**Kick-off memo: barn manure scraper robot**

Dairy farmers with slatted floors want the alleys scraped all day without a tractor among the cows. We will build a battery vehicle on wheels that pushes manure through the slots with a front blade and sprays water. Volume: 400 a year.

**Work**
- 6,000 m² a day, driving 60% of the time, at no more than 7 m/min. Open-alley swath at least 1.4 m.
- Steady push 800 N. The blade must stand 1,000 N at its middle or either end.
- 24 V; the motors that move and turn the robot rated 255 W together.
- At least 12 litres of water on board.

**Barn**
- At most 1,700 long, 1,800 wide and 600 mm high, and 500 kg with water. Turns within a 3.3 m circle.
- The blade follows the floor 25 mm up and down and 4° across, and lifts at least 35 mm. A cow may step on the raised blade with 1,500 N.
- Follows curbs, pressing them with at most 75 N.
- Finds its way by 125 kHz transponders in the floor, and by distance in steps of at most 75 mm.
- Slurry, ammonia, hosing, kicks; temperature swings of 25 K either way.

**Dock (existing)**
- Centre 365 mm above the floor. Its socket takes a plug tapering from 52 to 24 mm over 31 mm, which is one pole and the water inlet (4 bar). A sprung contact on a 99 mm circle is the other pole. 29 V, 20 A.

**People**
- One press stops all drives. One hook lifts a dead robot. Wheels and the blade's wearing edge are changed with hand tools.

**Money and means**
- Works cost €7,000; tooling at most €50,000.
- We are a mid-sized farm machinery maker with sheet, welding, machining and assembly shops. Suppliers offer castings, forgings, mouldings of every kind, extrusions, rubber, springs, gears, coatings and electronics.

## Design

**1. What the push asks of the machine**

The robot may weigh 500 kg full; I aim at 420 kg dry. Rolling resistance at 3% is 420 × 9.81 × 0.03 = 124 N. The drive must therefore give 924 N to push with 800 N.

The bad case is a push at one end of the blade, 660 mm off centre. 1,000 N there twists the blade with 660 N·m.

**2. One wheel that drives and steers**

- *Two driven rear wheels and a castor.* With 800 N at the blade's end and wheels 500 apart, the wheels must add a couple of 800 × 660 / 500 = 1,056 N to their 400 N each. One wheel then pushes 1,456 N, so each drive must be bigger than a single one. Two 165 W motors exceed 255 W.
- *One driven, steered front wheel and two free rear wheels.* This needs 165 W to drive and 90 W to steer, and three wheels always stand on the floor. I take it.

The front wheel steers 95° each way, so the robot turns about the middle of its rear axle. The wing's tip is then the farthest point, at 1.43 m.

**3. Weight where the grip is needed**

With about half the mass on the front wheel, an 800 N push and 62 N of rear rolling need a friction of 862 / (210 × 9.81) = 0.42. A frame 125 kg lighter would need about 0.58, too much for wet slats.

Thin sheet with separate ballast means more pieces. I make the frame itself heavy: S235 plate, with a 20 mm deck, 15 mm front cheeks, bulkhead and floor, and a 12 mm nose. Laser-cut tabs and slots set it up without a large jig. It is welded, drilled and hot-dip galvanised.

**4. Drive and fork**

- A worm gearmotor of 500:1 gives 0.53 × 500 × 0.55, or about 145 N·m. On a 300 mm wheel that is 967 N, against 924 N needed, at 5.5 m/min. The worm and a spring brake hold the robot.
- The fork has one leg, 20 thick, so the wheel slides off sideways after six screws. Two legs would trap it.
- Two 6206 bearings stand 41 apart, the nearer one 8 mm from the wheel's middle. Weight loads it with 2,060 × 49 / 41 = 2.5 kN. The end-push case adds 812 N sideways at the tyre, hence 812 × 150 / 41 = 3.0 kN. The static rating is about 11 kN.
- Both bearings sit in one turned housing, screwed to the leg after welding, so welding cannot spoil their line.

**5. Steering**

Turning the standing wheel takes about 2,060 N × 0.8 × 28 mm = 46 N·m. A 200:1 worm motor and a 17:68 gear pair of module 3 give 0.29 × 200 × 4 × 0.48 = 111 N·m. The hardened C45 gears run in a closed grease room.

The kingpin is 50 mm with a 26 bore for the motor's cable, in two 30210 taper bearings. Push and side force together, 1,140 N at the floor and 369 mm below the seat, give about 37 MPa. The cable makes nearly two loose turns round the housing, which take up the steering.

**6. A blade that follows the floor**

The blade hangs on a U-shaped push frame pivoted 75 mm above the floor. With the push acting 30 mm up, 800 × 45 / 556 = 65 N presses the lip down. A pivot at axle height would make that 173 N.

- The lift's pin stands within a 45 mm slot, so the lip floats 41 mm up and 33 mm down.
- The blade rolls 5° each way on a central pin. Two springs of about 250 N level it.
- Two capped studs, 180 mm from the middle, take one-sided pushes: 2.3 kN on the near washer and 1.3 kN on the far cap. The cross bar with its rib sees about 33 MPa.

**7. A hoof on the raised blade**

An actuator fixed to the deck would feel 1,500 × 556 / 340 + 520 = 3.0 kN; the one I want is rated 1.5 kN. So it hangs on a rocker that a 1,100 N gas spring holds up. About 350 N at the lip starts the blade sinking. On the floor, the spring has risen to about 1,250 N and the actuator carries much the same. I allow 1,400 N with friction.

**8. Wings that feel the curb**

A fixed blade with ultrasonic sensors would leave a strip along the curb, and slurry would blind them. Instead, each end has a sprung wing that swings in 45°. Its spring pushes with 110 to 300 N. The lever is 44 mm long, which leaves 41 mm square to the push at both ends of the swing, so the tip, 205 mm out, presses with 22 to 60 N. A magnet on the spring's cap tells a sealed sensor the angle.

**9. Skin, water and current**

- Blade, fork, hood and panels are 304, laser-cut, folded and turned: no tooling, and it stands slurry.
- Side covers and tank are rotationally moulded polyethylene. Injection tools for a cover over a metre long would eat the tooling budget. Each cover is clamped at its middle and slides elsewhere, since it grows about 2 mm towards each end in 25 K. The blade's guard is thermoformed.
- Two 12 V, 120 Ah lead-acid blocks are cheap, and the mass limit has room for their 80 kg. They stand behind the bulkhead.
- The dock's cone and horseshoe plate sit on an acetal insulator at the rear, out of the blade's way. A pump feeds four nozzles.
- One sealed box on the deck holds the electronics. Cables enter through split frames with their plugs on.

**10. Making**

- Laser and press brake: frame, blade, hood, brackets.
- Turning: hubs, axles, housings, pins.
- Die cutting: rubber lips, with upright slots to let them down as they wear.
- Bought: motors, actuator, gas springs, wheels, bearings, batteries, pump, switchgear, sensors.

**11. Assembly and service**

1. Weld, drill and galvanise the frame.
2. Build the fork on the bench, raise it into its housing and set the bearings.
3. Fit the rear hubs and wheels.
4. Hang rocker, actuator, push frame and blade.
5. Fit covers, pump, control box and harness.
6. Lower the batteries in, set their stop, then strap in the tank.
7. Fit rear panel and hood.

For service the hood opens 72° on gas springs. The lifting eye stands under it. The front wheel comes out below once the robot is lifted. Stands must then carry it, since it could fall from the hook on whoever reaches below; their footing has to be worked out.

**12. Check against the brief**

| Target | Verdict |
|---|---|
| 6,000 m² a day | To be tested; 5.5 m/min × 1.56 m × 864 min = 7,400 m² before overlap and turns |
| 7 m/min | Met, 5.5 |
| Swath 1.4 m | Met, about 1.56 m of rubber with the wings out |
| Push 800 N | Not shown: 967 N against 924 N leaves 5%, on an assumed rolling resistance and gearbox efficiency. Both must be measured before release, and a shortfall needs a slower gearbox; grip on wet slats to be tested |
| 1,000 N on the blade | Calculated sections hold: cross bar 33 MPa, blade top alone 480 N·m / 7,056 mm³ = 68 MPa, against about 200 for 304; welds to be tested |
| 24 V, 255 W | Met, 165 + 90 W |
| 12 litres | Met, about 15 up to the float switch |
| Length, width, height | Met before bumpers are added: about 1,490 with a wing swung straight ahead, 1,602 and 532 mm |
| 500 kg | Met, under 440 full |
| 3.3 m circle | Met, 2.87 m without bumpers |
| Floor 25 mm, 4° | Met: 33 mm down, 41 up, 5° |
| Lift 35 mm | Met, 43 at the lip's rear face |
| Hoof, 1,500 N | Open: the actuator's 1,400 N of 1,500 N includes a guessed friction, and leaves out the gas spring's damping under a sudden step; to be tested, with a weaker gas spring if it feels more |
| Curb 75 N | Met at the wing's tip, 60 before friction; missed beyond about 16° of swing, where the curb meets the wing's flank with 85 N or more; the control must steer off or stop before that, from a swing still to be worked out |
| Transponders | Two readers fitted; range to be tested |
| Distance steps 75 mm | Met, 59 |
| Slurry, ammonia, hosing, kicks | To be tested; if ammonia eats the rocker's bronze bushes, they must become polymer |
| 25 K swings | Side covers met, their slots allow 3 mm each way; their riveted inserts and the blade's guard have under 1 mm of play, and miss: 348 × 25 × 0.000134 = 1.2 mm at the inserts' end rivets against 0.75, and 0.6 mm at the guard's outer screws against 0.25. These holes must become slots, and the inserts be cut shorter, since each end needs the same 1.2 mm in its recess and has 0.8; to be tested |
| Dock | Sizes met: 365 mm high, 52 to 24 mm over 31, 99 mm circle; 4 bar, 20 A and contact in dirt to be tested |
| Charge balance | To be tested; 14.4 h × 11 A = 158 Ah out, at most 9.6 h × 20 A = 192 Ah in |
| One press stops | Met, by a latching button in the contactor's coil circuit |
| One hook | Met, about 10 MPa beside the eye against 235 for S235 |
| Hand tools | Met with the robot raised; a rear wheel also needs its side cover off |
| Works cost, tooling | Not costed; to be priced at 400 a year before release; laser-cut plate, lead-acid and rotational moulding serve them |

Not accepted: the stop button is small and at the rear. It is no mushroom emergency stop, and there is no bumper. With 967 N, and up to 1,730 N at the motor's peak, the robot can crush a leg, so it needs a red mushroom button and a switching bumper at each end, all cutting the drives; the bumpers' travel has to be worked out, and uses some of the 210 mm of length left. The front bumper must run above the slurry and the rear one clear the dock, or they would stop the robot at work and short of its charger.

Still open:
- The readers hang bare, 13 mm above the floor, and a raised slat edge can hit them, since the floor may rise 25 mm. They must sit higher or behind a skid, as their range allows.
- A full push on one end also needs 812 N of side grip, so the front wheel may slip first. With 862 N ahead, that takes a friction of 1,184 / 2,060 = 0.57. The buyer must say whether 800 N is wanted there; if so, the wheel needs more weight.

A trade-off I accept:
- The frame is far thicker than its stresses need.

The model that follows has none of these changes yet. Next:
1. Measure the stopping distance and the room around the dock, and lay out the bumpers and buttons; holds up release.
2. Choose the stands; holds up release.
3. Program the curb limit and measure the force; holds up release.
4. Redraw inserts and guard; holds up these pieces only.
5. Shield or raise the readers, and settle the end push; holds up release.
6. Measure rolling resistance and gearbox efficiency, and price the robot; holds up release.

design.py (build123d, millimetres) builds the pieces and their assembly, and ends with product, the parts list, where each made piece names the folder of its shop programs. Its other words: bodies: what moves as one, the first standing still; joins: how the copies of a body hold; joints: a tree, each at 0 in the pose drawn; stops: copies that meet at the end of a range; loops: pins that close a linkage; couples: gears, screws, belts and cables; followers: pushed along until they touch; rolls: how it runs on the floor; springs: their two ends; cables: drawn only; order: each copy with the way it comes from, and how far; show: about six seconds of the product at work; along: threaded on before the wire is fixed; yearly: how many are made in a year; spec: the ratings, loads, sizes and flows of such a product; drives: what moves each axis; tools: tool points with their payload. Part 1 of 5:

FILE: design.py
"""Barn manure scraper robot: a battery tricycle with a floating front blade and a water spray. It drives toward -y; its left side is +x."""
import math
from functools import cache

from build123d import *


SIDES = (1, -1)  # left, right
TIGHT = 0.008  # the seat of an outer ring that turns is M7: this much under the ring's radius
EASY = 0.008  # a ball bearing's ring that stands still slides into H7 or onto g6, with this much play on the radius
PLAY = 0.4  # a laser-cut hole is this much over the pin or pilot that it takes
EDGE_BREAK = 0.3  # pieces that a hand meets and that are too long for the tumbler are brushed until their cut edges are broken this much
TAP_DRILL = {5: 4.2, 6: 5, 8: 6.8, 10: 8.5, 12: 10.2}

# Hood and panels. Outlines are (y, z) or (x, z); a third number is the corner's radius.
HOOD_W, HOOD_T = 700, 1.5
HOOD_LINE = [(-14, 276), (68, 446, 80), (470, 521, 3200), (845, 537, 850), (1098, 462)]
HOOD_RETURN_Y, HOOD_RETURN_X, HOOD_FLANGE_Z = 34, 298, 439
RIB_X, RIB_T, RIB_DEPTH, RIB_END_Z = 336, 4, 30, 440
RETURN_Z, CATCH_BAR_H, HINGE_BAR_H = HOOD_LINE[0][1] + HOOD_T, 30, 18
BUFFER_Y, BUFFER_H = 150, 10  # the buffers are 12 high, and are drawn as the latches squeeze them
PANEL_T, REAR_Y, PANEL_X, PANEL_Z = 2, 1098, 352, 243
PANEL_NOTCH = (322, 260)
PANEL_SCREWS = [(s * 335, z) for s in SIDES for z in (292, 418)]
BEAM, BEAM_X, BEAM_Z = 25, 315, (300, 414.5)
HINGE_Z, HINGE_D, KNUCKLE_R, KNUCKLE_X, LEAF_W, LEAF_H = 433, 5, 2.75, 210, 136, 25
HINGE_Y = REAR_Y + PANEL_T + KNUCKLE_R
LEAF_X = KNUCKLE_X + 1 + LEAF_W / 2
LEAF_RIVETS, LEAF_RIVET_Z = (-35, 0, 35), 449
HOOD_OPEN = 72
STRUT_FOOT, STRUT_HEAD, STRUT_X = (775, 350), (985, 468), 325.5
STRUT_LENGTH, STRUT_STROKE, FOOT_SCREWS = 385, 150, [(-16, -15), (-16, 15)]
FRONT_TOP = 330
FRONT_SCREWS = [(243, 224), (-243, 224)]
LATCH_X, LATCH_Z, LATCH_HOLES = 284, 240, (-13, -46)
LATCH_PIVOT, BAIL_PIVOT, BAIL_REACH = (0, 0, 8.4), (-7, 0, 6), 17
LATCH_LEVER = 34  # it swings clear over the guard of the raised blade
CORNER_X, CORNER_Y, CORNER_Z, CORNER_LOW, CORNER_NOTCH, BRACKET_T = 392, 36, 188, 102, (343, 136), 3
FOLD = BRACKET_T + 4  # outside radius of the brackets' bends
CORNER_BOLTS = [(72, 116), (104, 172)]
SILL_SCREWS, SILL_SLIDE, SILL_ANCHOR = [(62, 166), (96, 136), (96, 118)], (378, 250), (378, 600)
DOCK_Z, DOCK_T, BUTTON_X = 365, 15, 173
DOCK_SCREWS = [(50 * math.cos(math.radians(a)), 50 * math.sin(math.radians(a))) for a in (305, 25, 155, 235)]
DOCK_FIXINGS, DOCK_TAP = [(54, 6), (-54, 6)], 9.5
CHARGE_STUD, CHARGE_STUD_L, CHARGE_STUD_TAP = (-42, -27), DOCK_T + 8, 10
CONE_NUT_T, TAG_T, TAG_REACH = 12, 4, 34
CONE_SHANK, CONE_MOUTH = DOCK_T + 2 * CONE_NUT_T + TAG_T, 38

# Side covers. COVER_RIM is (distance from the inner face, step back from the hood's line, radius).
COVER_X, COVER_T, COVER_WALL, COVER_Z = 353, 47, 4, 95
COVER_RIM, RIM_W, COVER_EDGE = [(0, 0, 6.5), (13, 0.5, 6.5), (16, 9, 3), (22, 11, 7), (COVER_T, 76, 12)], 79, 6
COVER_CHIN, LOBE = [(-34, 250), (172, 134, 12)], (31, 10, 108, 240)  # the lobe under the nozzle: its reach inward, its front, its back and its top
ARCH = [(698, COVER_Z, 10), (862, 262, 170), (1020, 268, 220), (REAR_Y, 242, 10)]
FLARE, FLARE_END = 17, 8
INSERT = [(172, 169, 10), (674, 169, 14), (767, 275, 120), (899, 338, 20), (899, 386, 20), (712, 416, 500), (213, 346, 40)]
INSERT_T, RECESS = 1, 2
INSERT_RIVETS = [(187, 183), (421, 181), (663, 181), (782, 289), (882, 356), (658, 391), (419, 367), (231, 325)]
# A cover is clamped at its middle only. Its other screws slide in slots, since it grows by 2 mm from there in 25 K
COVER_ANCHOR, COVER_SLIDES, GROWTH = (560, 415), [(190, 415), (800, 415), (1055, 400), (565, 150)], 6
SLIDE_D, SLIDE_L = 9, 6
AERIAL = (230, 415)

NOSE_Y, NOSE_T, NOSE_Z = 45, 12, 92
SIDE_X, CHEEK_X, CHEEK_T, PLATE_T = 305, 282, 15, 10
TAB_L, TAB_SHORT, DECK_TABS, END_TABS, FLOOR_TABS = 40, 4, (200, 460), (150, 290), (600, 940)  # a tab stops short in its slot, which is welded shut
EYE_D, EYE_Z = 30, 412
DECK_Z, DECK_T, BULKHEAD_Y, BULKHEAD_T = 362, 20, 520, 15
FLOOR_Z, FLOOR_T = 53, 15
BAY_X, BAY_END, BAY_STOP_T = 178, 1000, 12
FENDER_Z, FENDER_T, FENDER_END = 321, 6, 1045
RAIL_T, RAIL_Y, RAIL_Z = 4, 125, (276, 306, 436)
CHEEK_FACE, RAIL_X = CHEEK_X + CHEEK_T, COVER_X - RAIL_T
DECK_TOP, BAY_Y, BAY_Z, SHELF_Z = DECK_Z + DECK_T, BULKHEAD_Y + BULKHEAD_T, FLOOR_Z + FLOOR_T, FENDER_Z + FENDER_T
SHELF_X, SHELF_PITCH, STATIONS, DIODE_Y = 265, 70, (585, 675, 790, 865), 732

# Wheels and axles
WHEEL_D, RIM_D, REAR_W, DRIVE_W, TRACK = 300, 220, 100, 80, 500
STEER_Y, WHEELBASE, STEER_RANGE = 240, 650, 95
AXLE_Z, AXLE_Y = WHEEL_D / 2, STEER_Y + WHEELBASE
HUB_D, HUB_FLANGE, HUB_FLANGE_T, WHEEL_PCD, DISC_T = 70, 112, 14, 92, 10
REAR_HUB_X, REAR_HUB_L, REAR_SEATS = 216, 70, (8, 43)
STUB_PCD, STUB_X = 60, BAY_X + PLATE_T
COUNTER_R, COUNTER_HOLES, COUNTER_T, COUNTER_LEAN, COUNTER_GAP = 66, 16, 3, 17, 1.5
COUNTER = (AXLE_Y + COUNTER_R * math.sin(math.radians(COUNTER_LEAN)), AXLE_Z + COUNTER_R * math.cos(math.radians(COUNTER_LEAN)))

LEG_X, LEG_T, CROWN_Z, CROWN_T, CROWN_R, TAIL_W, GEAR_HUB = 46, 20, 321, 12, 112, 24, (72, 3)
CROWN_TOP = CROWN_Z + CROWN_T
GEAR_Z = CROWN_TOP + GEAR_HUB[1]
AXLE_SEATS, AXLE_BEARING_T, AXLE_HOUSING_D, AXLE_HOUSING_PCD, AXLE_FLANGE_T = (0, 41), 16, 76, 94, 10
GEARBOX_ROOM = 2  # housing and axle collar stop this far short of the gearbox, since the leg's plate may be 0.8 thin
HUB_X, DRIVE_HUB_L, HUB_BORE, AXLE_TAP, AXLE_WASHER_T = -11, 70, 28, 29, 10
HUB_END, DRIVE_DISC, AXLE_COLLAR = HUB_X - DRIVE_HUB_L, HUB_X - HUB_FLANGE_T - DISC_T / 2, AXLE_SEATS[1] + AXLE_BEARING_T
AXLE_SPACER_L = AXLE_SEATS[1] - AXLE_SEATS[0] - AXLE_BEARING_T
CLIP_X, CLIP_REACH, CLIP_H, LOOP_R, LOOP_Z, LOOP_RISE = 76, 12.5, 6.3, 68, 408, 21
TUNNEL_T, TUNNEL_SCREWS = 1.5, [(0, 34), (0, -34)]
GEARBOX_X, GEARBOX_T, GEARBOX_GRIP, WORM_OFFSET = LEG_X + LEG_T, 86, 64, 50
AXLE_KEYWAYS, KEY_L = [(HUB_BORE / 2 - 4, HUB_X - DRIVE_HUB_L / 2 + 1), (8.5, GEARBOX_X + GEARBOX_T / 2)], 63
GEARBOX_BOLTS = [(s * 48, z) for s in SIDES for z in (-48, 72)]
MODULE, GEAR_TEETH, PINION_TEETH, GEAR_T, BACKLASH, GEAR_PCD = 3, 68, 17, 20, 0.25, 124
GEAR_SCREWS = [(GEAR_PCD / 2 * math.cos(math.radians(a)), GEAR_PCD / 2 * math.sin(math.radians(a))) for a in (70, 110, 250, 290)]
PINION_Y = STEER_Y + MODULE * (GEAR_TEETH + PINION_TEETH) / 2
STEER_MOTOR_SCREWS = [(s * 55, y) for s in SIDES for y in (-28, 8)]
SKIRT_R, SKIRT_H, SKIRT_ARC, PINION_GUARD_SCREWS, NIPPLE = 108, 27, 328, [(47, 26), (-47, 26)], (76, STEER_Y + 68)
KINGPIN_D, KINGPIN_BORE, COLLAR_D = 50, 26, 60
TAPER_OD, TAPER_T, TAPER_Z, TAPER_GAP = 90, 21.75, 369, 10
TAPER_TOP = TAPER_Z + 2 * TAPER_T + TAPER_GAP
KINGPIN_TOP = TAPER_TOP + 15
HOUSING_D, HOUSING_FLANGE, HOUSING_FLANGE_T, HOUSING_PCD, HOUSING_Z = 110, 146, 12, 128, 359
POST_D, POST_R, POST_TAP, SWITCH_R = 20, 126, 22, 88
POST_ANGLE = math.radians(STEER_RANGE + 2) + math.asin((TAIL_W + POST_D) / 2 / POST_R)
POSTS = [(s * POST_R * math.sin(POST_ANGLE), STEER_Y - POST_R * math.cos(POST_ANGLE)) for s in SIDES]

# Blade. The swept ends are measured from the wing's pivot: e outward along the end, n rearward.
BLADE_Y, BLADE_BEND_X, SWEEP, TOP_Z, TOP_T = -76, 410, 14.5, 88, 6
STRIP_T, LIP_T, WEB_T, WEB_Z, LIP_H, BOLT_Z = 3, 10, 10, 40, 72, 54
PIVOT_E, PIVOT_N = 288, 25
TOP_LINE = [(420, -96, 300), (727, -162, 30), (722, 22, 45), (610, 22, 80), (545, -12, 150)]
STRIP_X, STRIP_Z, CENTRE_BOLTS, STRIP_SLOT_X = 397, 34, [182 * k for k in range(-2, 3)], 272
END_STRIP, END_STRIP_Z, END_BOLTS = (-276, -26), 22, (-257, -125, -49)
BACK_Y, BACK_X, BACK_T, ROLL_Z, ROLL_RANGE = -14, 260, 6, 60, 5
ROLL_STUD_X, ROLL_STUD_Z, ROLL_STUD_D, WASHER_T, PIN_CAP_T, PIN_TAP = 180, 68, 16, 5, 6, 17
ROLL_SPRING_AT, ROLL_SPRING_L, SEAT_T, HORN_W, HORN_PITCH, HORN_TAP = (150, -31), 60, 8, 52, 30, 26
ROLL_SPRING_D, ROLL_SPRING_WIRE, ROLL_SPRING_COILS, ROLL_SPRING_FREE = 32, 4, 7, 77
HORN_Z = TOP_Z + TOP_T + ROLL_SPRING_L
GUARD_PLAN, GUARD_TOP, GUARD_END, GUARD_WALL = [(-310, 14), (-208, -62, 30), (208, -62, 30), (310, 14)], 192, 122, 3.2
GUARD_SCREWS, GUARD_SCREW_Z, GUARD_FOOT, GUARD_EDGE = (-173, 0, 173), 102, 111, 8
WING_ANGLE, WING_RANGE, WING_Z, WING_TOP_T = 24, 45, 80, 6
PRESSED = {1: 10, -1: 0}  # the curb presses the left wing in from its outer stop by this angle
BOSS_L, BOSS_BORE, BUSH_FLANGE, PIN_D, PIN_HOLE, WING_BOSS_D, WING_BOSS_Z = 44, 23, 1.5, 20, 20.3, 30, 42
SKID_Z, SKID_NOSE_Z, SKID_RAMP, LIP_NOTCH_Z = 8, 16, 30, 32
GUSSETS = (PIN_D / 2, 120, 230)
WING_SKID = [(0, 23), (76, 45, 100), (205, 27, 10), (201, -2)]
WING_WEB, WING_LIP, WING_BOLTS = (22, 186), (26, 193), (100, 134)
LEVER_R, STOP_R, STOP_D, STOP_ANGLE, ROD_N, ROD_Z, ROD_D = 44, 28, 12, 75, 42, 62, 12
GUIDES, GUIDE_T, SPRING_L, CAP_T, SENSOR_E = (-55, -85), 5, 140, 12, -265
MAGNET_D, MAGNET_T, MAGNET_SEAT, CAP_D = 30, 6, 2, 34  # a solid disc: its field falls steadily from 58 mT with the wing out to 3 mT with it in
SPRING_D, SPRING_WIRE, SPRING_COILS, SPRING_FREE = 20, 3, 26, 160
LEVER_ANGLE = 90 + WING_RANGE / 2
SPRING_SEAT = GUIDES[1] - 1  # on the bush's flange
LEVER_E, CAP_E = LEVER_R * math.cos(math.radians(LEVER_ANGLE)), SPRING_SEAT - SPRING_L
DRAWN = {side: LEVER_R * math.cos(math.radians(LEVER_ANGLE - angle)) - LEVER_E for side, angle in PRESSED.items()}  # how far each wing has drawn its rod

ARM_X, ARM_SIZE, ARM_PIVOT, ARM_FRONT_Z, ARM_BOSS_D = 327, 40, (480, 75), 42, 32
BAR_Y, BAR_Z, BAR_T, BAR_RIB_W, FRAME_BOSS_D = -8.5, 20, 15, 40, ARM_BOSS_D - 0.1
ARM_SLOPE = math.atan2(ARM_PIVOT[1] - ARM_FRONT_Z, ARM_PIVOT[0] - BAR_Y - BAR_T)
ARM_L, ARM_TAIL = (ARM_PIVOT[0] - BAR_Y - BAR_T) / math.cos(ARM_SLOPE), 32
SLEEVE_L, PIVOT_SPACER = 2 * (ARM_X - CHEEK_FACE), 6  # spacers locate the left arm; the right one may lie 6 mm either way on its sleeve
LIFT_X, LIFT_Y, LIFT_LOW, LIFT_HIGH, LIFT_USED, LIFT_DROP, LUG_T = ARM_X, 140, 130, 330, 27, 20, 6
FLOAT, LIFT_LUG_T, LIFT_LUG_GAP = 45, 4, 22  # at work the lip floats 41 mm up and 33 mm down
# The actuator hangs on a rocker, which a gas spring holds up with 1100 N; the blade's own weight takes 520 N of that.
# A foot or hoof on the raised blade pushes it down to the floor, and the actuator never feels more than 1400 N.
ROCKER_PIVOT, ROCKER_TAIL, ROCKER_LEAN, ROCKER_END, ROCKER_HUB, HANGER_GAP = (235, 315), 96, 10, 11, 19, 8
RELIEF_LENGTH, RELIEF_STROKE, RELIEF_RANGE, CLEVIS_W = 250, 60, 16, 16  # the range sets the raised blade down on a level floor
RELIEF_FOOT = (ROCKER_PIVOT[0] + ROCKER_TAIL * math.sin(math.radians(ROCKER_LEAN)), ROCKER_PIVOT[1] - ROCKER_TAIL * math.cos(math.radians(ROCKER_LEAN)))
RELIEF_HEAD = (RELIEF_FOOT[0] + math.sqrt(RELIEF_LENGTH ** 2 - (ROCKER_PIVOT[1] - RELIEF_FOOT[1]) ** 2), ROCKER_PIVOT[1])

# Batteries, water and electrics
BATTERY, POLE_X = (345, 174, 283), 130  # a block may be 2 off each way
BAY_PAD, BAY_PAD_Z = (300, 40, 6), (110, 290)  # two strips keep the batteries off the weld at the bulkhead's foot
BATTERY_Y = BAY_Y + BAY_PAD[2] + BATTERY[1]
ISOLATOR_STUD, DIODE_STUD = (14, 40, 25), (20, 0, 24)  # the tips of their studs
TANK_X, TANK_Y, TANK_WALL = 172, (925, 1068), 5
TANK_WIDE, TANK_SHOULDER, TANK_TOP, TANK_BACK, TANK_STRAP_Y = 295, 330, 455, 1044, 1005
BAY_STOP, BAY_TRAVEL, TANK_STOP = (160, 28), 5, (60, 30, 15)  # the bay stop moves this far either way
BAY_STOP_Y, TANK_STOP_Y = BATTERY_Y + BATTERY[1], TANK_Y[0] - 0.3
BAY_SCREWS = [(s * 60, BAY_STOP_Y + 13 + BAY_TRAVEL) for s in SIDES]
TANK_RIBS, TANK_PLUG_Z = (-128, -44, 44, 128), 200
FILL_X, SUCTION_X, LEVEL_X, PORT_Y, PORT_D, GROMMET_T = SHELF_X - 16, 130, -160, 958, 22, 2.5
OVERFLOW_X, OVERFLOW_Z, OVERFLOW_D, OVERFLOW_REACH, OVERFLOW_TAIL = 100, 425, 32, 16, 40
TANK_PORTS, OVERFLOW = [(x, PORT_Y) for x in (FILL_X, SUCTION_X, LEVEL_X)], (OVERFLOW_X, TANK_Y[0] - GROMMET_T - OVERFLOW_REACH)
STRAP_W, STRAP_FEET = 30, [(200, BATTERY_Y), (318, TANK_STRAP_Y)]
TANK_PAD, BATTERY_PAD = (5, 3.3), (10, 6.5)  # thickness, and the gap to which its strap squeezes it
ANTENNA = (135, 1038)
READER_SLOT = (COUNTER[0], ANTENNA[1] - 30)
NOZZLE_REACH, FRONT_NOZZLE, REAR_NOZZLE = 19, (20, 258), (1074, 244)
MANIFOLD, CONDUIT, DUCT_X, DUCT_Y = (285, 400), (60, 380), (-120, 205), 102
LIFT_GLAND, WING_GLAND = (325, 195), (325, 275)
DECK_GLANDS = [LIFT_GLAND, WING_GLAND, (-WING_GLAND[0], WING_GLAND[1])]
BOX_AT, BOX, BOX_WALL, LID_H, BOARD, BOARD_T, BOARD_Z = (-200, 425), (260, 180, 90), 3, 15, (220, 140), 1.6, 12
BOX_FEET = [(sx * (BOX[0] / 2 - 11), sy * (BOX[1] / 2 + 9)) for sx in SIDES for sy in SIDES]
LID_SCREWS = [(sx * (BOX[0] / 2 - 8), sy * (BOX[1] / 2 - 8)) for sx in SIDES for sy in SIDES]
BOARD_HOLES = [(x, y) for x in (-104, 0, 104) for y in (-42, 42)]
GLAND_X, GLAND_Z, PLUG_Y, RADIO_AT = [25 * k for k in range(-4, 5)], 56, 58, (-84, -22)
ENTRY, ENTRY_WINDOW, TWIN = (224, 36, 17), (212, 18), 3.6
ENTRY_SCREWS = [(sx * 62.5, sz * 14) for sx in SIDES for sz in SIDES]
FRONT_LEADS, REAR_LEADS = (5, 5, 5, 6, 5, 6, 8, 5, 8), (5, 5.5, 5.5, 5, 5, 5, 5, 5, 5)  # the cables' diameters, from the right
TWINS = (1, 2, 3)  # these rear grommets hold two leads each

# Ring terminals of the two charging leads
RING_TERMINAL_BARE_HOLE = 6.4  # hole in the palm
RING_TERMINAL_BARE_B = 10  # palm width
RING_TERMINAL_BARE_T = 1.7  # palm thickness
RING_TERMINAL_BARE_L = 23  # length overall
RING_TERMINAL_BARE_TUBE = 5.5  # tube diameter
RING_TERMINAL_BARE_INNER = 3.8  # tube bore
RING_TERMINAL_BARE_BARREL = 8  # tube length for the crimp


# Sketch helpers
def corners(points, closed=True):
    """Each corner as its point, or as the three points of its radius."""
    spots, out = [Vector(*p[:2]) for p in points], []
    for k, (point, here) in enumerate(zip(points, spots)):
        if len(point) < 3 or not closed and k in (0, len(points) - 1):
            out.append((here,))
            continue
        back, on = (spots[k - 1] - here).normalized(), (spots[(k + 1) % len(spots)] - here).normalized()
        half = math.radians(back.get_angle(on)) / 2
        reach = point[2] / math.tan(half)
        out.append((here + back * reach, here + (back + on).normalized() * (point[2] / math.sin(half) - point[2]), here + on * reach))
    return out


def run_of(points, closed=True):
    """The lines and arcs through the corners."""
    arcs, edges = corners(points, closed), []
    for arc, following in zip(arcs, arcs[1:] + arcs[:closed]):
        if len(arc) == 3:
            edges.append(Edge.make_three_point_arc(*arc))
        if (following[0] - arc[-1]).length > 1e-6:
            edges.append(Edge.make_line(arc[-1], following[0]))
    return edges


def outline(points):
    """A face inside the corners (a, b) or (a, b, radius)."""
    face = Face(Wire(run_of(points)))
    return face if face.normal_at().Z > 0 else -face


def shifted(points, by, closed=False):
    """The same corners, moved to the left of their run."""
    spots, out, last = [Vector(*p[:2]) for p in points], [], len(points) - 1
    for k, point in enumerate(points):
        before = (spots[k] - spots[k - 1] if closed or k else spots[1] - spots[0]).normalized()
        after = (spots[(k + 1) % len(spots)] - spots[k]).normalized() if closed or k < last else before
        spot = spots[k] + Vector(-before.Y - after.Y, before.X + after.X) * (by / (1 + before.dot(after)))
        out.append((spot.X, spot.Y, *[max(r - math.copysign(1, before.cross(after).Z) * by, 0.5) for r in point[2:]]))
    return out


def band(points, thickness):
    """The section of a folded sheet that lies to the left of the corners."""
    return outline(points + shifted(points, thickness)[::-1])


def both_sides(points):
    """A left half's corners, followed by their mirror image."""
    return points + [(-p[0], *p[1:]) for p in points[::-1]]


def box_corners(a0, a1, b0, b1, *radius):
    return [(a0, b0, *radius), (a1, b0, *radius), (a1, b1, *radius), (a0, b1, *radius)]


def half_section(*points):
    """The (radius, z) section of a turned piece."""
    return Plane.XZ * outline(points)


def polar(radius, angle):
    return radius * math.cos(math.radians(angle)), radius * math.sin(math.radians(angle))


def circle_of(pcd, count, start=0):
    return [polar(pcd / 2, start + 360 * k / count) for k in range(count)]


def holes(d, spots, plane=Plane.XY, depth=None):
    """Holes square to the plane: right through, or so deep to either side of it."""
    with Locations(*[plane.location * Pos(*spot) for spot in spots]):
        Hole(d / 2, depth)


def tapped(d, top, depth):
    """The (radius, z) corners of a blind tapped hole, from its mouth down to the drill's point."""
    core, floor = TAP_DRILL[d] / 2, top - depth - d / 2
    return (d / 2, top), (d / 2, top - depth), (core, top - depth), (core, floor), (0, floor - 0.6 * core)


def blind_holes(d, depth, spots, plane):
    """Tapped holes that go down from the plane."""
    hole = Solid.revolve(half_section((0, 0), *tapped(d, 0, depth)), 360, Axis.Z)
    add([plane.location * Pos(*spot) * hole for spot in spots], mode=Mode.SUBTRACT)


def break_edges(sheet, size):
    """Chamfers outline and cut-outs on both faces of a sheet, through its bends; holes up to 12 are left out. With size 0 it stays as the laser cuts it."""
    if not size:
        return
    faces, rim = list(sheet.faces().sort_by(SortBy.AREA)), []
    for _ in range(2):
        side = [faces.pop()]
        for face in side:
            rim += [edge for wire in face.inner_wires() if wire.length > 12.2 * math.pi for edge in wire.edges()]
            for edge in face.outer_wire().edges():
                onward = [other for other in faces if edge in other.edges() and other.normal_at(edge @ 0.5).dot(face.normal_at(edge @ 0.5)) > 0.999]
                side += onward
                faces = [other for other in faces if other not in onward]
                if sum(edge in other.edges() for other in side) == 1:
                    rim.append(edge)
    chamfer(rim, size)


def rod(d, start, end):
    """A round bar between two points."""
    way = Vector(end) - Vector(start)
    return Solid.make_cylinder(d / 2, way.length, Plane(start, z_dir=way))


def block(x0, x1, y0, y1, z0, z1):
    return Solid.make_box(x1 - x0, y1 - y0, z1 - z0, Plane((x0, y0, z0)))


def hexagon(flats, z):
    return Pos(0, 0, z) * outline(circle_of(flats / math.cos(math.pi / 6), 6))


def slot(a, b, length, width, upright=False):
    """A round-ended slot about (a, b); length is between the centres of its ends."""
    da, db = (width / 2, (length + width) / 2) if upright else ((length + width) / 2, width / 2)
    return outline(box_corners(a - da, a + da, b - db, b + db, width / 2))


def knuckle(top, radius):
    """The section of a leaf that rises from a three-quarter curl about the origin."""
    outer = radius + PANEL_T
    return outline([(-outer, top), (-outer, -outer, outer), (outer, -outer, outer), (outer, outer, outer), (0, outer), (0, radius), (radius, radius, radius), (radius, -radius, radius), (-radius, -radius, radius), (-radius, top)])


def involute(teeth):
    """A 20 degree spur gear's outline, with a tooth on +x."""
    pitch, lean = MODULE * teeth / 2, math.radians(20)
    base, root, tip = pitch * math.cos(lean), pitch - 1.25 * MODULE, pitch + MODULE
    foot = max(base, root)

    def half_angle(r):
        roll = math.acos(min(base / r, 1))
        return math.degrees((math.pi * MODULE / 2 - BACKLASH) / (2 * pitch) + math.tan(lean) - lean - math.tan(roll) + roll)

    radii, edges = [foot + (tip - foot) * (k / 5) ** 1.5 for k in range(6)], []
    for middle in [360 * k / teeth for k in range(teeth)]:
        for side in (-1, 1):
            edges.append(Edge.make_spline([Vector(polar(r, middle + side * half_angle(r))) for r in radii]))
            if foot > root:
                edges.append(Edge.make_line(polar(root, middle + side * half_angle(foot)), polar(foot, middle + side * half_angle(foot))))
        edges.append(Edge.make_three_point_arc(*[polar(tip, middle + k * half_angle(tip)) for k in (-1, 0, 1)]))
        edges.append(Edge.make_three_point_arc(*[polar(root, middle + a) for a in (half_angle(foot), 180 / teeth, 360 / teeth - half_angle(foot))]))
    face = Face(Wire(edges))
    return face if face.normal_at().Z > 0 else -face


# Chassis: a weldment of mild steel plate, hot-dip galvanised, whose weight gives the drive wheel its grip
def cheek_slots(places):
    """For the tabs of both front cheeks."""
    return [outline(shifted(box_corners(x, x + CHEEK_T, at - TAB_L / 2, at + TAB_L / 2), -PLAY / 2, True)) for x in (CHEEK_X, -CHEEK_FACE) for at in places]


def make_deck():
    with BuildPart() as deck:
        extrude(outline(both_sides([(SIDE_X - 4, NOSE_Y + 4, 4), (SIDE_X - 4, RAIL_Y, 10), (RAIL_X, RAIL_Y), (RAIL_X, BAY_Y - 4)])), DECK_T)
        extrude(cheek_slots(DECK_TABS), DECK_T, mode=Mode.SUBTRACT)
        add(block(-EYE_D - 1, EYE_D + 1, BULKHEAD_Y - 1, BAY_Y, 0, DECK_T), mode=Mode.SUBTRACT)
        holes(HOUSING_D + PLAY, [(0, STEER_Y)])
        holes(61, [(0, PINION_Y)])
        holes(20, DECK_GLANDS)
        holes(6, [NIPPLE])
        holes(8, [(x, STEER_Y + y) for x, y in circle_of(HOUSING_PCD, 6)] + [(x, PINION_Y + y) for x, y in STEER_MOTOR_SCREWS])
        holes(11, POSTS)
        holes(12, [(0, STEER_Y - SWITCH_R)])
        holes(5, [(x, PINION_Y + y) for x, y in PINION_GUARD_SCREWS])
        holes(5, [(BOX_AT[0] + x, BOX_AT[1] + y) for x, y in BOX_FEET] + [(MANIFOLD[0] + x, MANIFOLD[1]) for x in (-SHELF_PITCH / 2, SHELF_PITCH / 2)])
    return deck.part


def front_holes():
    return [(s * LATCH_X, LATCH_Z + z) for s in SIDES for z in LATCH_HOLES]


def make_nose(edge=EDGE_BREAK):
    with BuildPart() as nose:
        extrude(outline(box_corners(-SIDE_X, SIDE_X, NOSE_Z, DECK_Z)), NOSE_T)
        extrude(cheek_slots(END_TABS), NOSE_T, mode=Mode.SUBTRACT)
        holes(6, FRONT_SCREWS)
        holes(4, front_holes())
        break_edges(nose, edge)
    return nose.part


def make_front_cheek(edge=EDGE_BREAK):
    with BuildPart() as cheek:
        extrude(outline([(NOSE_Y + NOSE_T, NOSE_Z), (200, NOSE_Z, 40), (330, 50, 40), (BULKHEAD_Y, 50), (BULKHEAD_Y, DECK_Z), (NOSE_Y + NOSE_T, DECK_Z)]), CHEEK_T)
        add([block(y - TAB_L / 2, y + TAB_L / 2, DECK_Z, DECK_TOP - TAB_SHORT, 0, CHEEK_T) for y in DECK_TABS])
        add([block(NOSE_Y + TAB_SHORT, BAY_Y - TAB_SHORT, z - TAB_L / 2, z + TAB_L / 2, 0, CHEEK_T) for z in END_TABS])
        holes(12, [ARM_PIVOT])
        holes(6.6, CORNER_BOLTS)
        break_edges(cheek, edge)
    return cheek.part


def make_bulkhead(edge=EDGE_BREAK):
    """Its lifting eye stands up through the deck, over the robot's centre of mass."""
    with BuildPart() as bulkhead:
        extrude(outline(both_sides([(SIDE_X, 50, 4), (SIDE_X, 110, 6), (RAIL_X, 110), (RAIL_X, DECK_Z), (EYE_D, DECK_Z), (EYE_D, EYE_Z + EYE_D, EYE_D - 2)])), BULKHEAD_T)
        extrude(cheek_slots(END_TABS), BULKHEAD_T, mode=Mode.SUBTRACT)
        holes(EYE_D, [(0, EYE_Z)])
        break_edges(bulkhead, edge)
    return bulkhead.part


def make_floor(edge=EDGE_BREAK):
    with BuildPart() as floor:
        extrude(outline(both_sides([(STUB_X + 4, BAY_Y), (STUB_X + 4, BAY_END + 4, 5), (TANK_X - 14, BAY_END + 20, 6), (TANK_X - 14, ANTENNA[1] + 14, 12)])), FLOOR_T)
        add([block(x, x + 20, y - (TAB_L + PLAY) / 2, y + (TAB_L + PLAY) / 2, 0, FLOOR_T) for x in (BAY_X, -BAY_X - 20) for y in FLOOR_TABS], mode=Mode.SUBTRACT)
        holes(30, [(s * 100, y) for s in SIDES for y in (630, 800)])  # vents and drains
        extrude([slot(s * ANTENNA[0], sum(READER_SLOT) / 2, READER_SLOT[1] - READER_SLOT[0], 20, True) for s in SIDES], FLOOR_T, mode=Mode.SUBTRACT)  # the readers' cables lie in these, inside the plate
        extrude(outline(shifted(box_corners(-TAB_L / 2, TAB_L / 2, TANK_STOP_Y - TANK_STOP[2], TANK_STOP_Y), -PLAY / 2, True)), FLOOR_T, mode=Mode.SUBTRACT)
        holes(12, [(s * ANTENNA[0], ANTENNA[1]) for s in SIDES])
        holes(10, BAY_SCREWS)
        holes(26, [OVERFLOW])
        break_edges(floor, edge)
    return floor.part


def make_rear_cheek():
    with BuildPart() as cheek:
        extrude(outline(box_corners(BAY_Y, BAY_END, BAY_Z, FENDER_Z)), PLATE_T)
        add([block(y - TAB_L / 2, y + TAB_L / 2, FLOOR_Z + TAB_SHORT, BAY_Z, 0, PLATE_T) for y in FLOOR_TABS])
        holes(30 + PLAY, [(AXLE_Y, AXLE_Z)])
        holes(8, [(AXLE_Y + y, AXLE_Z + z) for y, z in circle_of(STUB_PCD, 6)])
        holes(12, [COUNTER])
    return cheek.part


def make_fender():
    with BuildPart() as fender:
        extrude(outline(box_corners(BAY_X + 4, RAIL_X, BAY_Y, FENDER_END)), FENDER_T)
        holes(5, [(SHELF_X + s * SHELF_PITCH / 2, y) for s in SIDES for y in (*STATIONS, DIODE_Y)])
        holes(6, STRAP_FEET)
        holes(6.6, [(RIB_X + x, STRUT_FOOT[0] + y) for x, y in FOOT_SCREWS])
    return fender.part


def make_bay_stop():
    """Is set against the batteries by its open slots, and takes a pair from 343 to 353 long. Its notch goes round the tank stop."""
    (length, width), notch = BAY_STOP, TANK_STOP[0] / 2 + 6
    with BuildPart() as stop:
        extrude(outline(box_corners(-length / 2, length / 2, BAY_STOP_Y, BAY_STOP_Y + width, 3)), BAY_STOP_T)
        extrude([slot(x, y - BAY_TRAVEL + width / 2, width, 11, True) for x, y in BAY_SCREWS], BAY_STOP_T, mode=Mode.SUBTRACT)
        extrude(outline(box_corners(-notch, notch, BAY_STOP_Y + BAY_STOP_T, BAY_STOP_Y + 2 * width, 5)), BAY_STOP_T, mode=Mode.SUBTRACT)
    return stop.part


def make_tank_stop():
    """Stands in the floor's slot, welded from below; the tank's strap draws the tank against it."""
    width, height, thickness = TANK_STOP
    with BuildPart() as stop:
        extrude(outline(both_sides([(TAB_L / 2, TAB_SHORT - FLOOR_T), (TAB_L / 2, 0), (width / 2, 0), (width / 2, height, 8)])), thickness)
    return stop.part


def make_left_rail():
    low, arch, high = RAIL_Z
    with BuildPart() as rail:
        extrude(Plane.XZ * band([(RAIL_Y, RAIL_T), (REAR_Y, RAIL_T, RAIL_T + 5), (REAR_Y, -32)], -RAIL_T), high, dir=(0, 1, 0))
        extrude(outline([(0, 0), (1200, 0), (1200, low), (1030, low, 10), (1000, arch, 20), (610, arch, 15), (590, 110, 8), (505, 110, 8), (495, low, 15), (0, low)]), 50, both=True, mode=Mode.SUBTRACT)
        holes(6.6, [COVER_ANCHOR])
        extrude([slot(y, z, GROWTH, SLIDE_D + 0.5, z < arch) for y, z in COVER_SLIDES], RAIL_T, mode=Mode.SUBTRACT)
        holes(24, [(LIFT_Y + 6, LIFT_HIGH), ROCKER_PIVOT, RELIEF_HEAD])  # let the lift's pins in
        holes(12.5, [AERIAL])
        holes(9, [(z, x - RAIL_X) for x, z in PANEL_SCREWS[:2]], Plane.YZ.offset(REAR_Y), 10)
    return rail.part


def make_right_rail():
    return mirror(make_left_rail(), Plane.XY)


def make_left_corner():
    back = 118
    with BuildPart() as corner:
        extrude(Pos(0, 0, CORNER_LOW) * band([(SIDE_X, back), (SIDE_X, CORNER_Y, FOLD), (CORNER_X, CORNER_Y, FOLD), (CORNER_X, back)], BRACKET_T), CORNER_Z - CORNER_LOW)
        side = Plane.YZ.offset(CORNER_NOTCH[0])
        extrude(side * outline([(30, 95), (63, 95), (46, CORNER_NOTCH[1]), (30, CORNER_NOTCH[1])]), 60, mode=Mode.SUBTRACT)
        extrude(side * outline([(52, CORNER_Z), (back + 2, 141), (back + 2, 200), (52, 200)]), 60, mode=Mode.SUBTRACT)
        holes(5.5, SILL_SCREWS, Plane.YZ.offset(CORNER_X), 10)
        holes(6.6, CORNER_BOLTS, Plane.YZ.offset(SIDE_X), 10)
    return corner.part


def make_right_corner():
    return mirror(make_left_corner(), Plane.YZ)


def make_left_sill(edge=EDGE_BREAK):
    under, tab, outer = COVER_Z - BRACKET_T, CORNER_X - BRACKET_T, COVER_X + COVER_T + 1
    with BuildPart() as sill:
        extrude(Plane.XZ.offset(-52) * band([(COVER_X, under), (tab, under, FOLD), (tab, 186)], BRACKET_T), -64)
        extrude(Plane.YZ.offset(tab - 10) * outline([(50, 186), (118, 139), (118, 200), (50, 200)]), 20, mode=Mode.SUBTRACT)
        extrude(Pos(0, 0, under) * outline([(COVER_X, 116), (tab - 10, 116), (tab - 10, 168, 3), (outer, 168, 5), (outer, 688, 5), (COVER_X, 688, 5)]), BRACKET_T)
        holes(7, SILL_SCREWS, Plane.YZ.offset(tab), 10)
        holes(6.6, [SILL_ANCHOR])
        extrude(Pos(0, 0, under) * slot(*SILL_SLIDE, GROWTH, SLIDE_D + 0.5, True), BRACKET_T, mode=Mode.SUBTRACT)
        break_edges(sill, edge)
    return sill.part


def make_right_sill(edge=EDGE_BREAK):
    return mirror(make_left_sill(edge), Plane.YZ)


def make_slide_bush():
    """Its screw draws it against the cover's nut, and its flange stays 0.3 clear of the rail."""
    r, neck = SLIDE_D / 2, RAIL_T + 0.3
    with BuildPart() as bush:
        revolve(half_section((3.2, 0), (r - 0.3, 0), (r, 0.3), (r, neck), (SLIDE_D, neck), (SLIDE_D, SLIDE_L), (3.2, SLIDE_L)), Axis.Z)
    return bush.part


def make_nozzle_bracket():
    with BuildPart() as bracket:
        extrude(Plane.XZ * band([(0, -48), (0, 0, FOLD), (36, 0)], -BRACKET_T), 15, both=True)
        holes(13.5, [(NOZZLE_REACH, 0)])
    return bracket.part


def make_strut_foot():
    """An angle that stands on the fender; the origin is the strut's eye on its upright."""
    down = SHELF_Z - STRUT_FOOT[1]
    with BuildPart() as foot:
        extrude(Plane.XZ * band([(-26, down), (LUG_T, down, 2 * LUG_T), (LUG_T, 12)], LUG_T), 25, both=True)
        extrude(Plane.YZ * outline(box_corners(-25, 25, -40, 12, 12)), 40, both=True, mode=Mode.INTERSECT)
        holes(6, [(0, 0)], Plane.YZ)
        holes(6, FOOT_SCREWS)
    return foot.part


def make_lift_hanger():
    """Welded under the deck: a pair carries the rocker, and a third its gas spring."""
    with BuildPart() as hanger:
        extrude(outline(both_sides([(10, -12, 10), (20, DECK_Z - ROCKER_PIVOT[1])])), LUG_T)
        holes(8.1, [(0, 0)])
    return hanger.part


def make_lift_rocker():
    """The origin is its pivot. The actuator hangs on its front arm, and the gas spring pushes its tail forward."""
    front, tail = (Vector(eye) - Vector(ROCKER_PIVOT) for eye in ((LIFT_Y, LIFT_HIGH), RELIEF_FOOT))
    inward = (front.normalized() + tail.normalized()).normalized()
    elbow = inward * (ROCKER_HUB / math.sin(math.radians(front.get_angle(inward))))
    ends = [[eye + (eye.normalized() + eye.normalized().rotate(Axis.Z, turn)) * ROCKER_END for turn in (-90, 90)] for eye in (front, tail)]
    spots = [(-elbow, ROCKER_HUB), *[(p, ROCKER_END - 1) for p in ends[0]], (elbow, ROCKER_HUB), *[(p, ROCKER_END - 1) for p in ends[1]]]
    with BuildPart() as rocker:
        extrude(outline([(p.X, p.Y, radius) for p, radius in spots]), LUG_T)
        holes(10, [(0, 0), (front.X, front.Y), (tail.X, tail.Y)])
    return rocker.part


# Skin
def hood_section():
    front, rear = HOOD_LINE[0], HOOD_LINE[-1]
    return [(HOOD_RETURN_Y, front[1]), (*front, 2 * HOOD_T), *HOOD_LINE[1:-1], (*rear, 2 * HOOD_T), (rear[0], HOOD_FLANGE_Z)]


def leaf_rivets():
    return [(s * LEAF_X + x, LEAF_RIVET_Z) for s in SIDES for x in LEAF_RIVETS]


def make_hood(edge=EDGE_BREAK):
    with BuildPart() as hood:
        extrude(Plane.YZ * band(hood_section(), -HOOD_T), HOOD_W / 2, both=True)
        for x0, x1 in ((HOOD_RETURN_X, HOOD_W), (-HOOD_W, -HOOD_RETURN_X)):  # the return stops short of the nozzles
            add(block(x0, x1, HOOD_LINE[0][0] + 10, 60, 270, 280), mode=Mode.SUBTRACT)
        holes(4.2, leaf_rivets(), Plane.XZ.offset(-REAR_Y), 5)
        break_edges(hood, edge)
    return hood.part


def make_hood_rib():
    """Runs from the catch bar to the hinge bar, so that neither latches nor gas springs bear on bare skin."""
    top, low = shifted(HOOD_LINE, -HOOD_T), shifted(HOOD_LINE, -RIB_DEPTH)
    foot, rear, heel = DECK_TOP + BUFFER_H, REAR_Y - HOOD_T, RIB_END_Z + HINGE_BAR_H
    with BuildPart() as rib:
        extrude(outline([*top, (REAR_Y, RIB_END_Z), (960, RIB_END_Z, 20), (900, low[3][1] - 14, 20), (800, low[3][1] - 2, 300), low[2][:2] + (1500,), (BUFFER_Y + 40, 438, 20), (BUFFER_Y + 15, foot, 4),
                         (84, foot, 20), (HOOD_RETURN_Y + 4, top[0][1])]), RIB_T)
        extrude(outline([(0, RETURN_Z), (rear, RETURN_Z), (rear, heel), (rear - 100, heel + 100), (0, heel + 100)]), RIB_T, mode=Mode.INTERSECT)  # clear of the hood's folds
        holes(6, [STRUT_HEAD])
    return rib.part


def make_catch_bar():
    """Stands on the hood's return, over the catches."""
    with BuildPart() as bar:
        extrude(outline(box_corners(-RIB_X, RIB_X, RETURN_Z, RETURN_Z + CATCH_BAR_H)), RIB_T)
    return bar.part


def make_hinge_bar():
    """Lies inside the hood's rear flange, and takes the leaves' rivets."""
    with BuildPart() as bar:
        extrude(outline(box_corners(-RIB_X, RIB_X, RIB_END_Z, RIB_END_Z + HINGE_BAR_H)), RIB_T)
        holes(4.2, leaf_rivets())
    return bar.part


def make_hood_catch():
    """A hook under the hood for the latch's bail; the origin is the middle of its curl."""
    up = HOOD_LINE[0][1] - (LATCH_Z + BAIL_REACH + 3)
    with BuildPart() as catch:
        extrude(band([(-22, up), (5, up, 4), (5, -5, 5), (-5, -5, 5), (-5, 0)], -PANEL_T), 6, both=True)
    return catch.part


def make_hinge_leaf():
    with BuildPart() as leaf:
        extrude(Plane.YZ * knuckle(LEAF_H, KNUCKLE_R), LEAF_W / 2, both=True)
        holes(4.2, [(x, LEAF_RIVET_Z - HINGE_Z) for x in LEAF_RIVETS], Plane.XZ)
    return leaf.part


def make_hinge_rod():
    with BuildPart() as pin:
        Cylinder(HINGE_D / 2, 2 * LEAF_X + LEAF_W + 7)
    return pin.part


def make_rear_panel(edge=EDGE_BREAK):
    """The origin lies on the hinge's axis."""
    face, drop = Plane.XZ.offset(KNUCKLE_R), Pos(0, -HINGE_Z)
    rim = both_sides([(PANEL_NOTCH[0], PANEL_Z, 2), (*PANEL_NOTCH, 2), (PANEL_X, PANEL_NOTCH[1], 2), (PANEL_X, HINGE_Z - 6, 2), (KNUCKLE_X, HINGE_Z - 6), (KNUCKLE_X, HINGE_Z - 3)])
    with BuildPart() as panel:
        extrude(face * (drop * outline(rim)), PANEL_T)
        extrude(Plane.YZ * mirror(knuckle(4, KNUCKLE_R), Plane.XZ, mode=Mode.PRIVATE), KNUCKLE_X, both=True)
        holes(6.6, [(x, z - HINGE_Z) for x, z in PANEL_SCREWS], face)
        holes(16 + PLAY, [(BUTTON_X, DOCK_Z - HINGE_Z)], face)
        holes(50, [(0, DOCK_Z - HINGE_Z)], face)
        holes(5.5, [(x, z + DOCK_Z - HINGE_Z) for x, z in DOCK_FIXINGS], face)
        holes(24, [(CHARGE_STUD[0], CHARGE_STUD[1] + DOCK_Z - HINGE_Z)], face)  # keeps the charging stud clear
        break_edges(panel, edge)
    return panel.part


def make_panel_beam():
    """Box section 25 x 25 x 2, which carries the pull of the gas springs and the push of the dock."""
    with BuildPart() as beam:
        for half, radius, mode in ((BEAM / 2, 3, Mode.ADD), (BEAM / 2 - 2, 1, Mode.SUBTRACT)):
            extrude(Plane.YZ * outline(box_corners(-half, half, -half, half, radius)), BEAM_X, both=True, mode=mode)
    return beam.part


def make_front_plate():
    with BuildPart() as plate:
        extrude(outline(box_corners(1 - SIDE_X, SIDE_X - 1, NOSE_Z, FRONT_TOP, 3)), PANEL_T)
        holes(6.6, FRONT_SCREWS)
        holes(4.5, front_holes())
    return plate.part

def cover_body(wall):
    """The side cover's outside, or with a wall the room in it; z runs outward from its inner face."""
    (y0, z0), (y1, z1, _), *_, (y3, z3, _), (y4, z4) = HOOD_LINE
    (chin, knee), (reach, front, back, top) = COVER_CHIN, LOBE
    crown = [(2 * y0 - y1, 2 * z0 - z1), *HOOD_LINE[1:-1], (2 * y4 - y3, 2 * z4 - z3)]
    rim = Plane(crown[0], x_dir=(0, 0, 1), z_dir=(y1 - y0, z1 - z0, 0)) * outline(shifted([(0, RIM_W), *COVER_RIM, (COVER_T, RIM_W)], wall))
    under = outline(shifted([(2 * chin[0] - knee[0], 2 * chin[1] - knee[1]), knee, (knee[0], COVER_Z, 10), *ARCH, (REAR_Y, 600), (-250, 600)], wall, True))
    arch = [(2 * ARCH[0][0] - ARCH[1][0], 2 * ARCH[0][1] - ARCH[1][1]), *ARCH[1:3], (3 * ARCH[3][0] - 2 * ARCH[2][0], 3 * ARCH[3][1] - 2 * ARCH[2][1])]
    flare = shifted([(COVER_T - 10, 64), (COVER_T + FLARE + 3, 4), (COVER_T + FLARE + 3, -100)], -wall)[:2]
    fade = shifted([(500, COVER_T + FLARE), (960, COVER_T + FLARE, 600), (REAR_Y + 20, COVER_T + FLARE_END)], -wall)
    with BuildPart() as body:
        sweep(rim, Wire(run_of(crown, False)))
        extrude(Pos(0, 0, wall) * outline(shifted(crown, -RIM_W) + [(1200, -20), (-20, -20)]), COVER_T - 2 * wall)
        # Flare round the wheel arch
        loft([Pos(0, 0, z) * outline(shifted(arch, out) + [(1300, -90), (500, -90)]) for z, out in flare], ruled=True)
        extrude(Plane.XZ * outline(fade + [(fade[-1][0], 100), (fade[0][0], 100)]), 600, both=True, mode=Mode.SUBTRACT)
        # Lobe under the nozzle
        extrude(Pos(0, 0, wall) * outline(shifted(box_corners(front, back, 140, top, 10), wall, True)), -reach)
        fillet(body.faces().filter_by(Plane.XY).sort_by(Axis.Z)[1].inner_wires().edges(), 4 + wall)
        fillet(body.edges().group_by(Axis.Z)[0], 8 - wall)
        # Chin, sill, arch and rear end, rounded on both sides
        extrude(under, 100, both=True, mode=Mode.INTERSECT)
        edges = [edge for face in body.faces() if under.outer_wire().distance_to(tuple(face.position_at(0.5, 0.5))[:2] + (0,)) < 0.001 for edge in face.edges()]
        fillet([edge for edge in edges if edges.count(edge) == 1], COVER_EDGE - wall)
        # Recess for the insert
        loft([Pos(0, 0, COVER_T - wall + z) * outline(shifted(INSERT, -0.8 - wall / 6 - out, True)) for z, out in ((-RECESS, 0), (1, 9))], ruled=True, mode=Mode.SUBTRACT)
    return body.part


@cache
def make_left_cover():
    with BuildPart() as cover:
        add(cover_body(0))
        add(cover_body(COVER_WALL), mode=Mode.SUBTRACT)
        holes(9, [COVER_ANCHOR, *COVER_SLIDES], depth=10)
        holes(20, [AERIAL], depth=10)
        holes(4.1, INSERT_RIVETS, Plane.XY.offset(COVER_T), 12)
        holes(9, [(y, x - COVER_X) for x, y in (SILL_SLIDE, SILL_ANCHOR)], Plane.XZ.offset(-COVER_Z), 10)
    return cover.part


def make_right_cover():
    return mirror(make_left_cover(), Plane.XY)


def make_side_insert(edge=EDGE_BREAK):
    with BuildPart() as insert:
        extrude(outline(INSERT), INSERT_T)
        holes(5.5, INSERT_RIVETS)  # wide, so that the cover can grow in the warm
        break_edges(insert, edge)
    return insert.part


def guard_body(wall):
    """The guard's outside, or with a wall the room behind it, carried on below its foot and past its ends."""
    (x0, y0), (x1, y1, _) = GUARD_PLAN[-1], GUARD_PLAN[-2]
    plan = shifted([(x1 - 2 * x0, 2 * y0 - y1), *GUARD_PLAN[1:3], (2 * x0 - x1, 2 * y0 - y1)], wall) + [(400, 160), (-400, 160)]
    roof = shifted(both_sides([(x0 + 60, 10), (x0 + 60, GUARD_END - 36), (x1 + 14, GUARD_TOP, 60)]), wall, True)
    with BuildPart() as body:
        extrude(Pos(0, 0, GUARD_FOOT) * outline(plan), 150, dir=(0, 1, 7.5), both=True)
        extrude(Plane.XZ * outline(roof), 300, dir=(0, 14, 1), both=True, mode=Mode.INTERSECT)
        front, top = ([edge for face in body.faces() if test(face.normal_at()) for edge in face.edges()] for test in (lambda n: n.Y < -0.6 and n.Z < 0.3, lambda n: n.Z > 0.7 and n.Y > -0.2))
        fillet([edge for edge in front if edge in top], GUARD_EDGE - wall)
        add(block(-400, 400, -100, 200, 0, GUARD_FOOT), mode=Mode.SUBTRACT)
        extrude(body.faces().sort_by(Axis.Z)[0], GUARD_FOOT - 60)
    return body.part


def make_guard():
    with BuildPart() as guard:
        add(guard_body(0))
        add(guard_body(GUARD_WALL), mode=Mode.SUBTRACT)
        add(block(-400, 400, -100, GUARD_PLAN[-1][1], TOP_Z + TOP_T + 0.5, 300), mode=Mode.INTERSECT)
        holes(5.5, [(x, GUARD_SCREW_Z) for x in GUARD_SCREWS], Plane.XZ)
    return guard.part


def make_guard_lug():
    with BuildPart() as lug:
        extrude(outline(box_corners(-190, 190, TOP_Z + TOP_T, GUARD_SCREW_Z + 7)), LUG_T)
        holes(5, [(x, GUARD_SCREW_Z) for x in GUARD_SCREWS])
    return lug.part


def make_dock_insulator():
    """The screws of plate and panel go into blind holes from opposite faces."""
    with BuildPart() as insulator:
        add(rod(136, (0, 0, 0), (0, 0, DOCK_T)))
        add(block(-70, 70, 58, 70, 0, DOCK_T), mode=Mode.SUBTRACT)
        holes(24.4, [(0, 0)])
        holes(19, [CHARGE_STUD])  # leaves room for the stud's weld
        blind_holes(5, DOCK_TAP, [(z, x) for x, z in DOCK_SCREWS], Plane.YX)
        blind_holes(5, DOCK_TAP, DOCK_FIXINGS, Plane.XY.offset(DOCK_T))
    return insulator.part


def make_dock_plate():
    """The plus pole of the charger: a horseshoe round the cone."""
    with BuildPart() as plate:
        with BuildSketch():
            SlotArc(Edge.make_circle(49.5, start_angle=-62, end_angle=242), 23)
        extrude(amount=PANEL_T)
        add(block(-70, 70, 52, 70, 0, PANEL_T), mode=Mode.SUBTRACT)
        holes(5.5, DOCK_SCREWS)
    return plate.part


def make_charging_stud():
    """Welded to the back of the plate, so that no plastic lies in the 20 A joint."""
    with BuildPart() as stud:
        revolve(half_section((0, 0), (5.5, 0), (6, 0.5), (6, CHARGE_STUD_L - 0.3), (5.7, CHARGE_STUD_L), *tapped(6, CHARGE_STUD_L, CHARGE_STUD_TAP)), Axis.Z)
    return stud.part


def make_dock_cone():
    """The minus pole of the charger; water comes in through its bore. The shank is M24 x 1.5, tapped M16 x 1.5."""
    end = -CONE_SHANK
    with BuildPart() as cone:
        revolve(half_section((8, end), (11, end), (12, end + 1), (12, 0), (32, 0), (32, 3), (31, 4), (26, 4), (26, 17), (12, 48), (9.5, 48), (9.5, CONE_MOUTH), (7.25, CONE_MOUTH), (7.25, end + 12), (8, end + 12)), Axis.Z)
    return cone.part


def make_cone_tag():
    """Clamped between the cone's two nuts; tapped M6 for the minus lead."""
    with BuildPart() as tag:
        add(rod(38, (0, 0, 0), (0, 0, TAG_T)))
        extrude(slot(-TAG_REACH / 2, 0, TAG_REACH, 16), TAG_T)
        holes(24 + PLAY, [(0, 0)])
        holes(6, [(-TAG_REACH, 0)])
    return tag.part


# Steering and drive
def make_fork_crown():
    """A disc that shuts the gear skirt from below; its tail meets the stop posts."""
    with BuildPart() as crown:
        add(rod(2 * CROWN_R, (0, 0, 0), (0, 0, CROWN_T)))
        extrude(outline(box_corners(-TAIL_W / 2, TAIL_W / 2, -POST_R - 12, 0, 4)), CROWN_T)
        holes(KINGPIN_D + PLAY, [(0, 0)])
        holes(5, [(CLIP_X, CLIP_REACH), *TUNNEL_SCREWS])
        holes(8, GEAR_SCREWS)
    return crown.part


def make_fork_leg():
    """The fork has one leg, so that the wheel comes off sideways. The origin lies on the axle; the notch lets the motor's cable out."""
    top = CROWN_Z - AXLE_Z
    with BuildPart() as leg:
        extrude(outline(both_sides([(64, -64, 14), (64, top), (14, top), (14, top - 26, 10)])), LEG_T)
        holes(AXLE_HOUSING_D + PLAY, [(0, 0)])
        holes(8, circle_of(AXLE_HOUSING_PCD, 4) + GEARBOX_BOLTS)
    return leg.part


def make_cable_tunnel():
    """Hangs under the crown at z = 0, and keeps the tyre's dirt off the motor's cable."""
    with BuildPart() as tunnel:
        extrude(Plane.YZ * band(both_sides([(42, 0), (18, 0, 3 * TUNNEL_T), (18, -14, 2 * TUNNEL_T)]), TUNNEL_T), LEG_X - 8, both=True)
        holes(5.5, TUNNEL_SCREWS)
    return tunnel.part


def make_kingpin():
    """Stands on the crown at z = 0; the top is threaded M50 x 1.5."""
    seat, top, r, bore = TAPER_Z - CROWN_TOP, KINGPIN_TOP - CROWN_TOP, KINGPIN_D / 2, KINGPIN_BORE / 2
    with BuildPart() as kingpin:
        revolve(half_section((bore + 2, -8), (r - 0.5, -8), (r, -7.5), (r, 0), (COLLAR_D / 2, 0), (COLLAR_D / 2, seat - 1.5), (COLLAR_D / 2 - 0.8, seat), (r, seat), (r, top - 1), (r - 1, top), (bore + 2, top), (bore, top - 2), (bore, -6)), Axis.Z)
    return kingpin.part


def make_kingpin_housing():
    """The flange lies on the deck at z = 0."""
    low, shoulder, top = HOUSING_Z - DECK_TOP, TAPER_Z + TAPER_T - DECK_TOP, TAPER_TOP + 2 - DECK_TOP
    r, seat, flange = HOUSING_D / 2, TAPER_OD / 2 - 2 * TIGHT, HOUSING_FLANGE / 2
    with BuildPart() as housing:
        revolve(half_section((seat + 1, low), (r - 1, low), (r, low + 1), (r, 0), (flange, 0), (flange, HOUSING_FLANGE_T - 1), (flange - 1, HOUSING_FLANGE_T), (r, HOUSING_FLANGE_T), (r, top - 1), (r - 1, top),
                             (seat + 1, top), (seat, top - 1), (seat, shoulder + TAPER_GAP), (seat - 5, shoulder + TAPER_GAP), (seat - 5, shoulder), (seat, shoulder), (seat, low + 1)), Axis.Z)
        holes(9, circle_of(HOUSING_PCD, 6))
    return housing.part


def make_steering_gear():
    """Both gears are induction hardened, and run in grease. The hub lifts the teeth off the crown."""
    with BuildPart() as gear:
        extrude(involute(GEAR_TEETH), GEAR_T)
        add(rod(2 * GEAR_HUB[0], (0, 0, -GEAR_HUB[1]), (0, 0, 0)))
        holes(COLLAR_D + 0.04, [(0, 0)])
        holes(20, [(0, 4 - SWITCH_R)])  # the centre switch finds this hole
        with Locations(*[(x, y, GEAR_T) for x, y in GEAR_SCREWS]):
            CounterSinkHole(4.5, 9, counter_sink_angle=90)
    return gear.part


def make_steering_pinion():
    with BuildPart() as pinion:
        extrude(involute(PINION_TEETH), GEAR_T + 2)
        holes(18, [(0, 0)])
        add(block(0, 11.8, -3, 3, 0, GEAR_T + 2), mode=Mode.SUBTRACT)  # DIN 6885 keyway 6 x 6
    return pinion.part


def make_gear_skirt():
    with BuildPart() as skirt:
        revolve(half_section(*box_corners(SKIRT_R, SKIRT_R + BRACKET_T, 0, SKIRT_H)), Axis.Z, SKIRT_ARC)
    return skirt.part


def make_pinion_guard():
    """Hangs under the deck at z = 0, and closes up to the skirt and the crown's rim."""
    half, drop, front, rear = 32, -34, -17, 34
    with BuildPart() as guard:
        extrude(Plane.XZ.offset(-front) * band(both_sides([(58, 0), (half, 0, 2 * PANEL_T), (half, drop, PANEL_T)]), PANEL_T), front - rear)
        extrude(Plane.YZ * band([(0, drop), (rear + 3, drop, PANEL_T), (rear + 3, -1)], -PANEL_T), half - 3, both=True)
        holes(2 * CROWN_R + 4, [(0, STEER_Y - PINION_Y)])
        holes(5.5, PINION_GUARD_SCREWS)
    return guard.part


def make_stop_post():
    with BuildPart() as post:
        revolve(half_section((0, 0), (POST_D / 2 - 1, 0), (POST_D / 2, 1), (POST_D / 2, DECK_Z - CROWN_Z), *tapped(10, DECK_Z - CROWN_Z, POST_TAP)), Axis.Z)
    return post.part
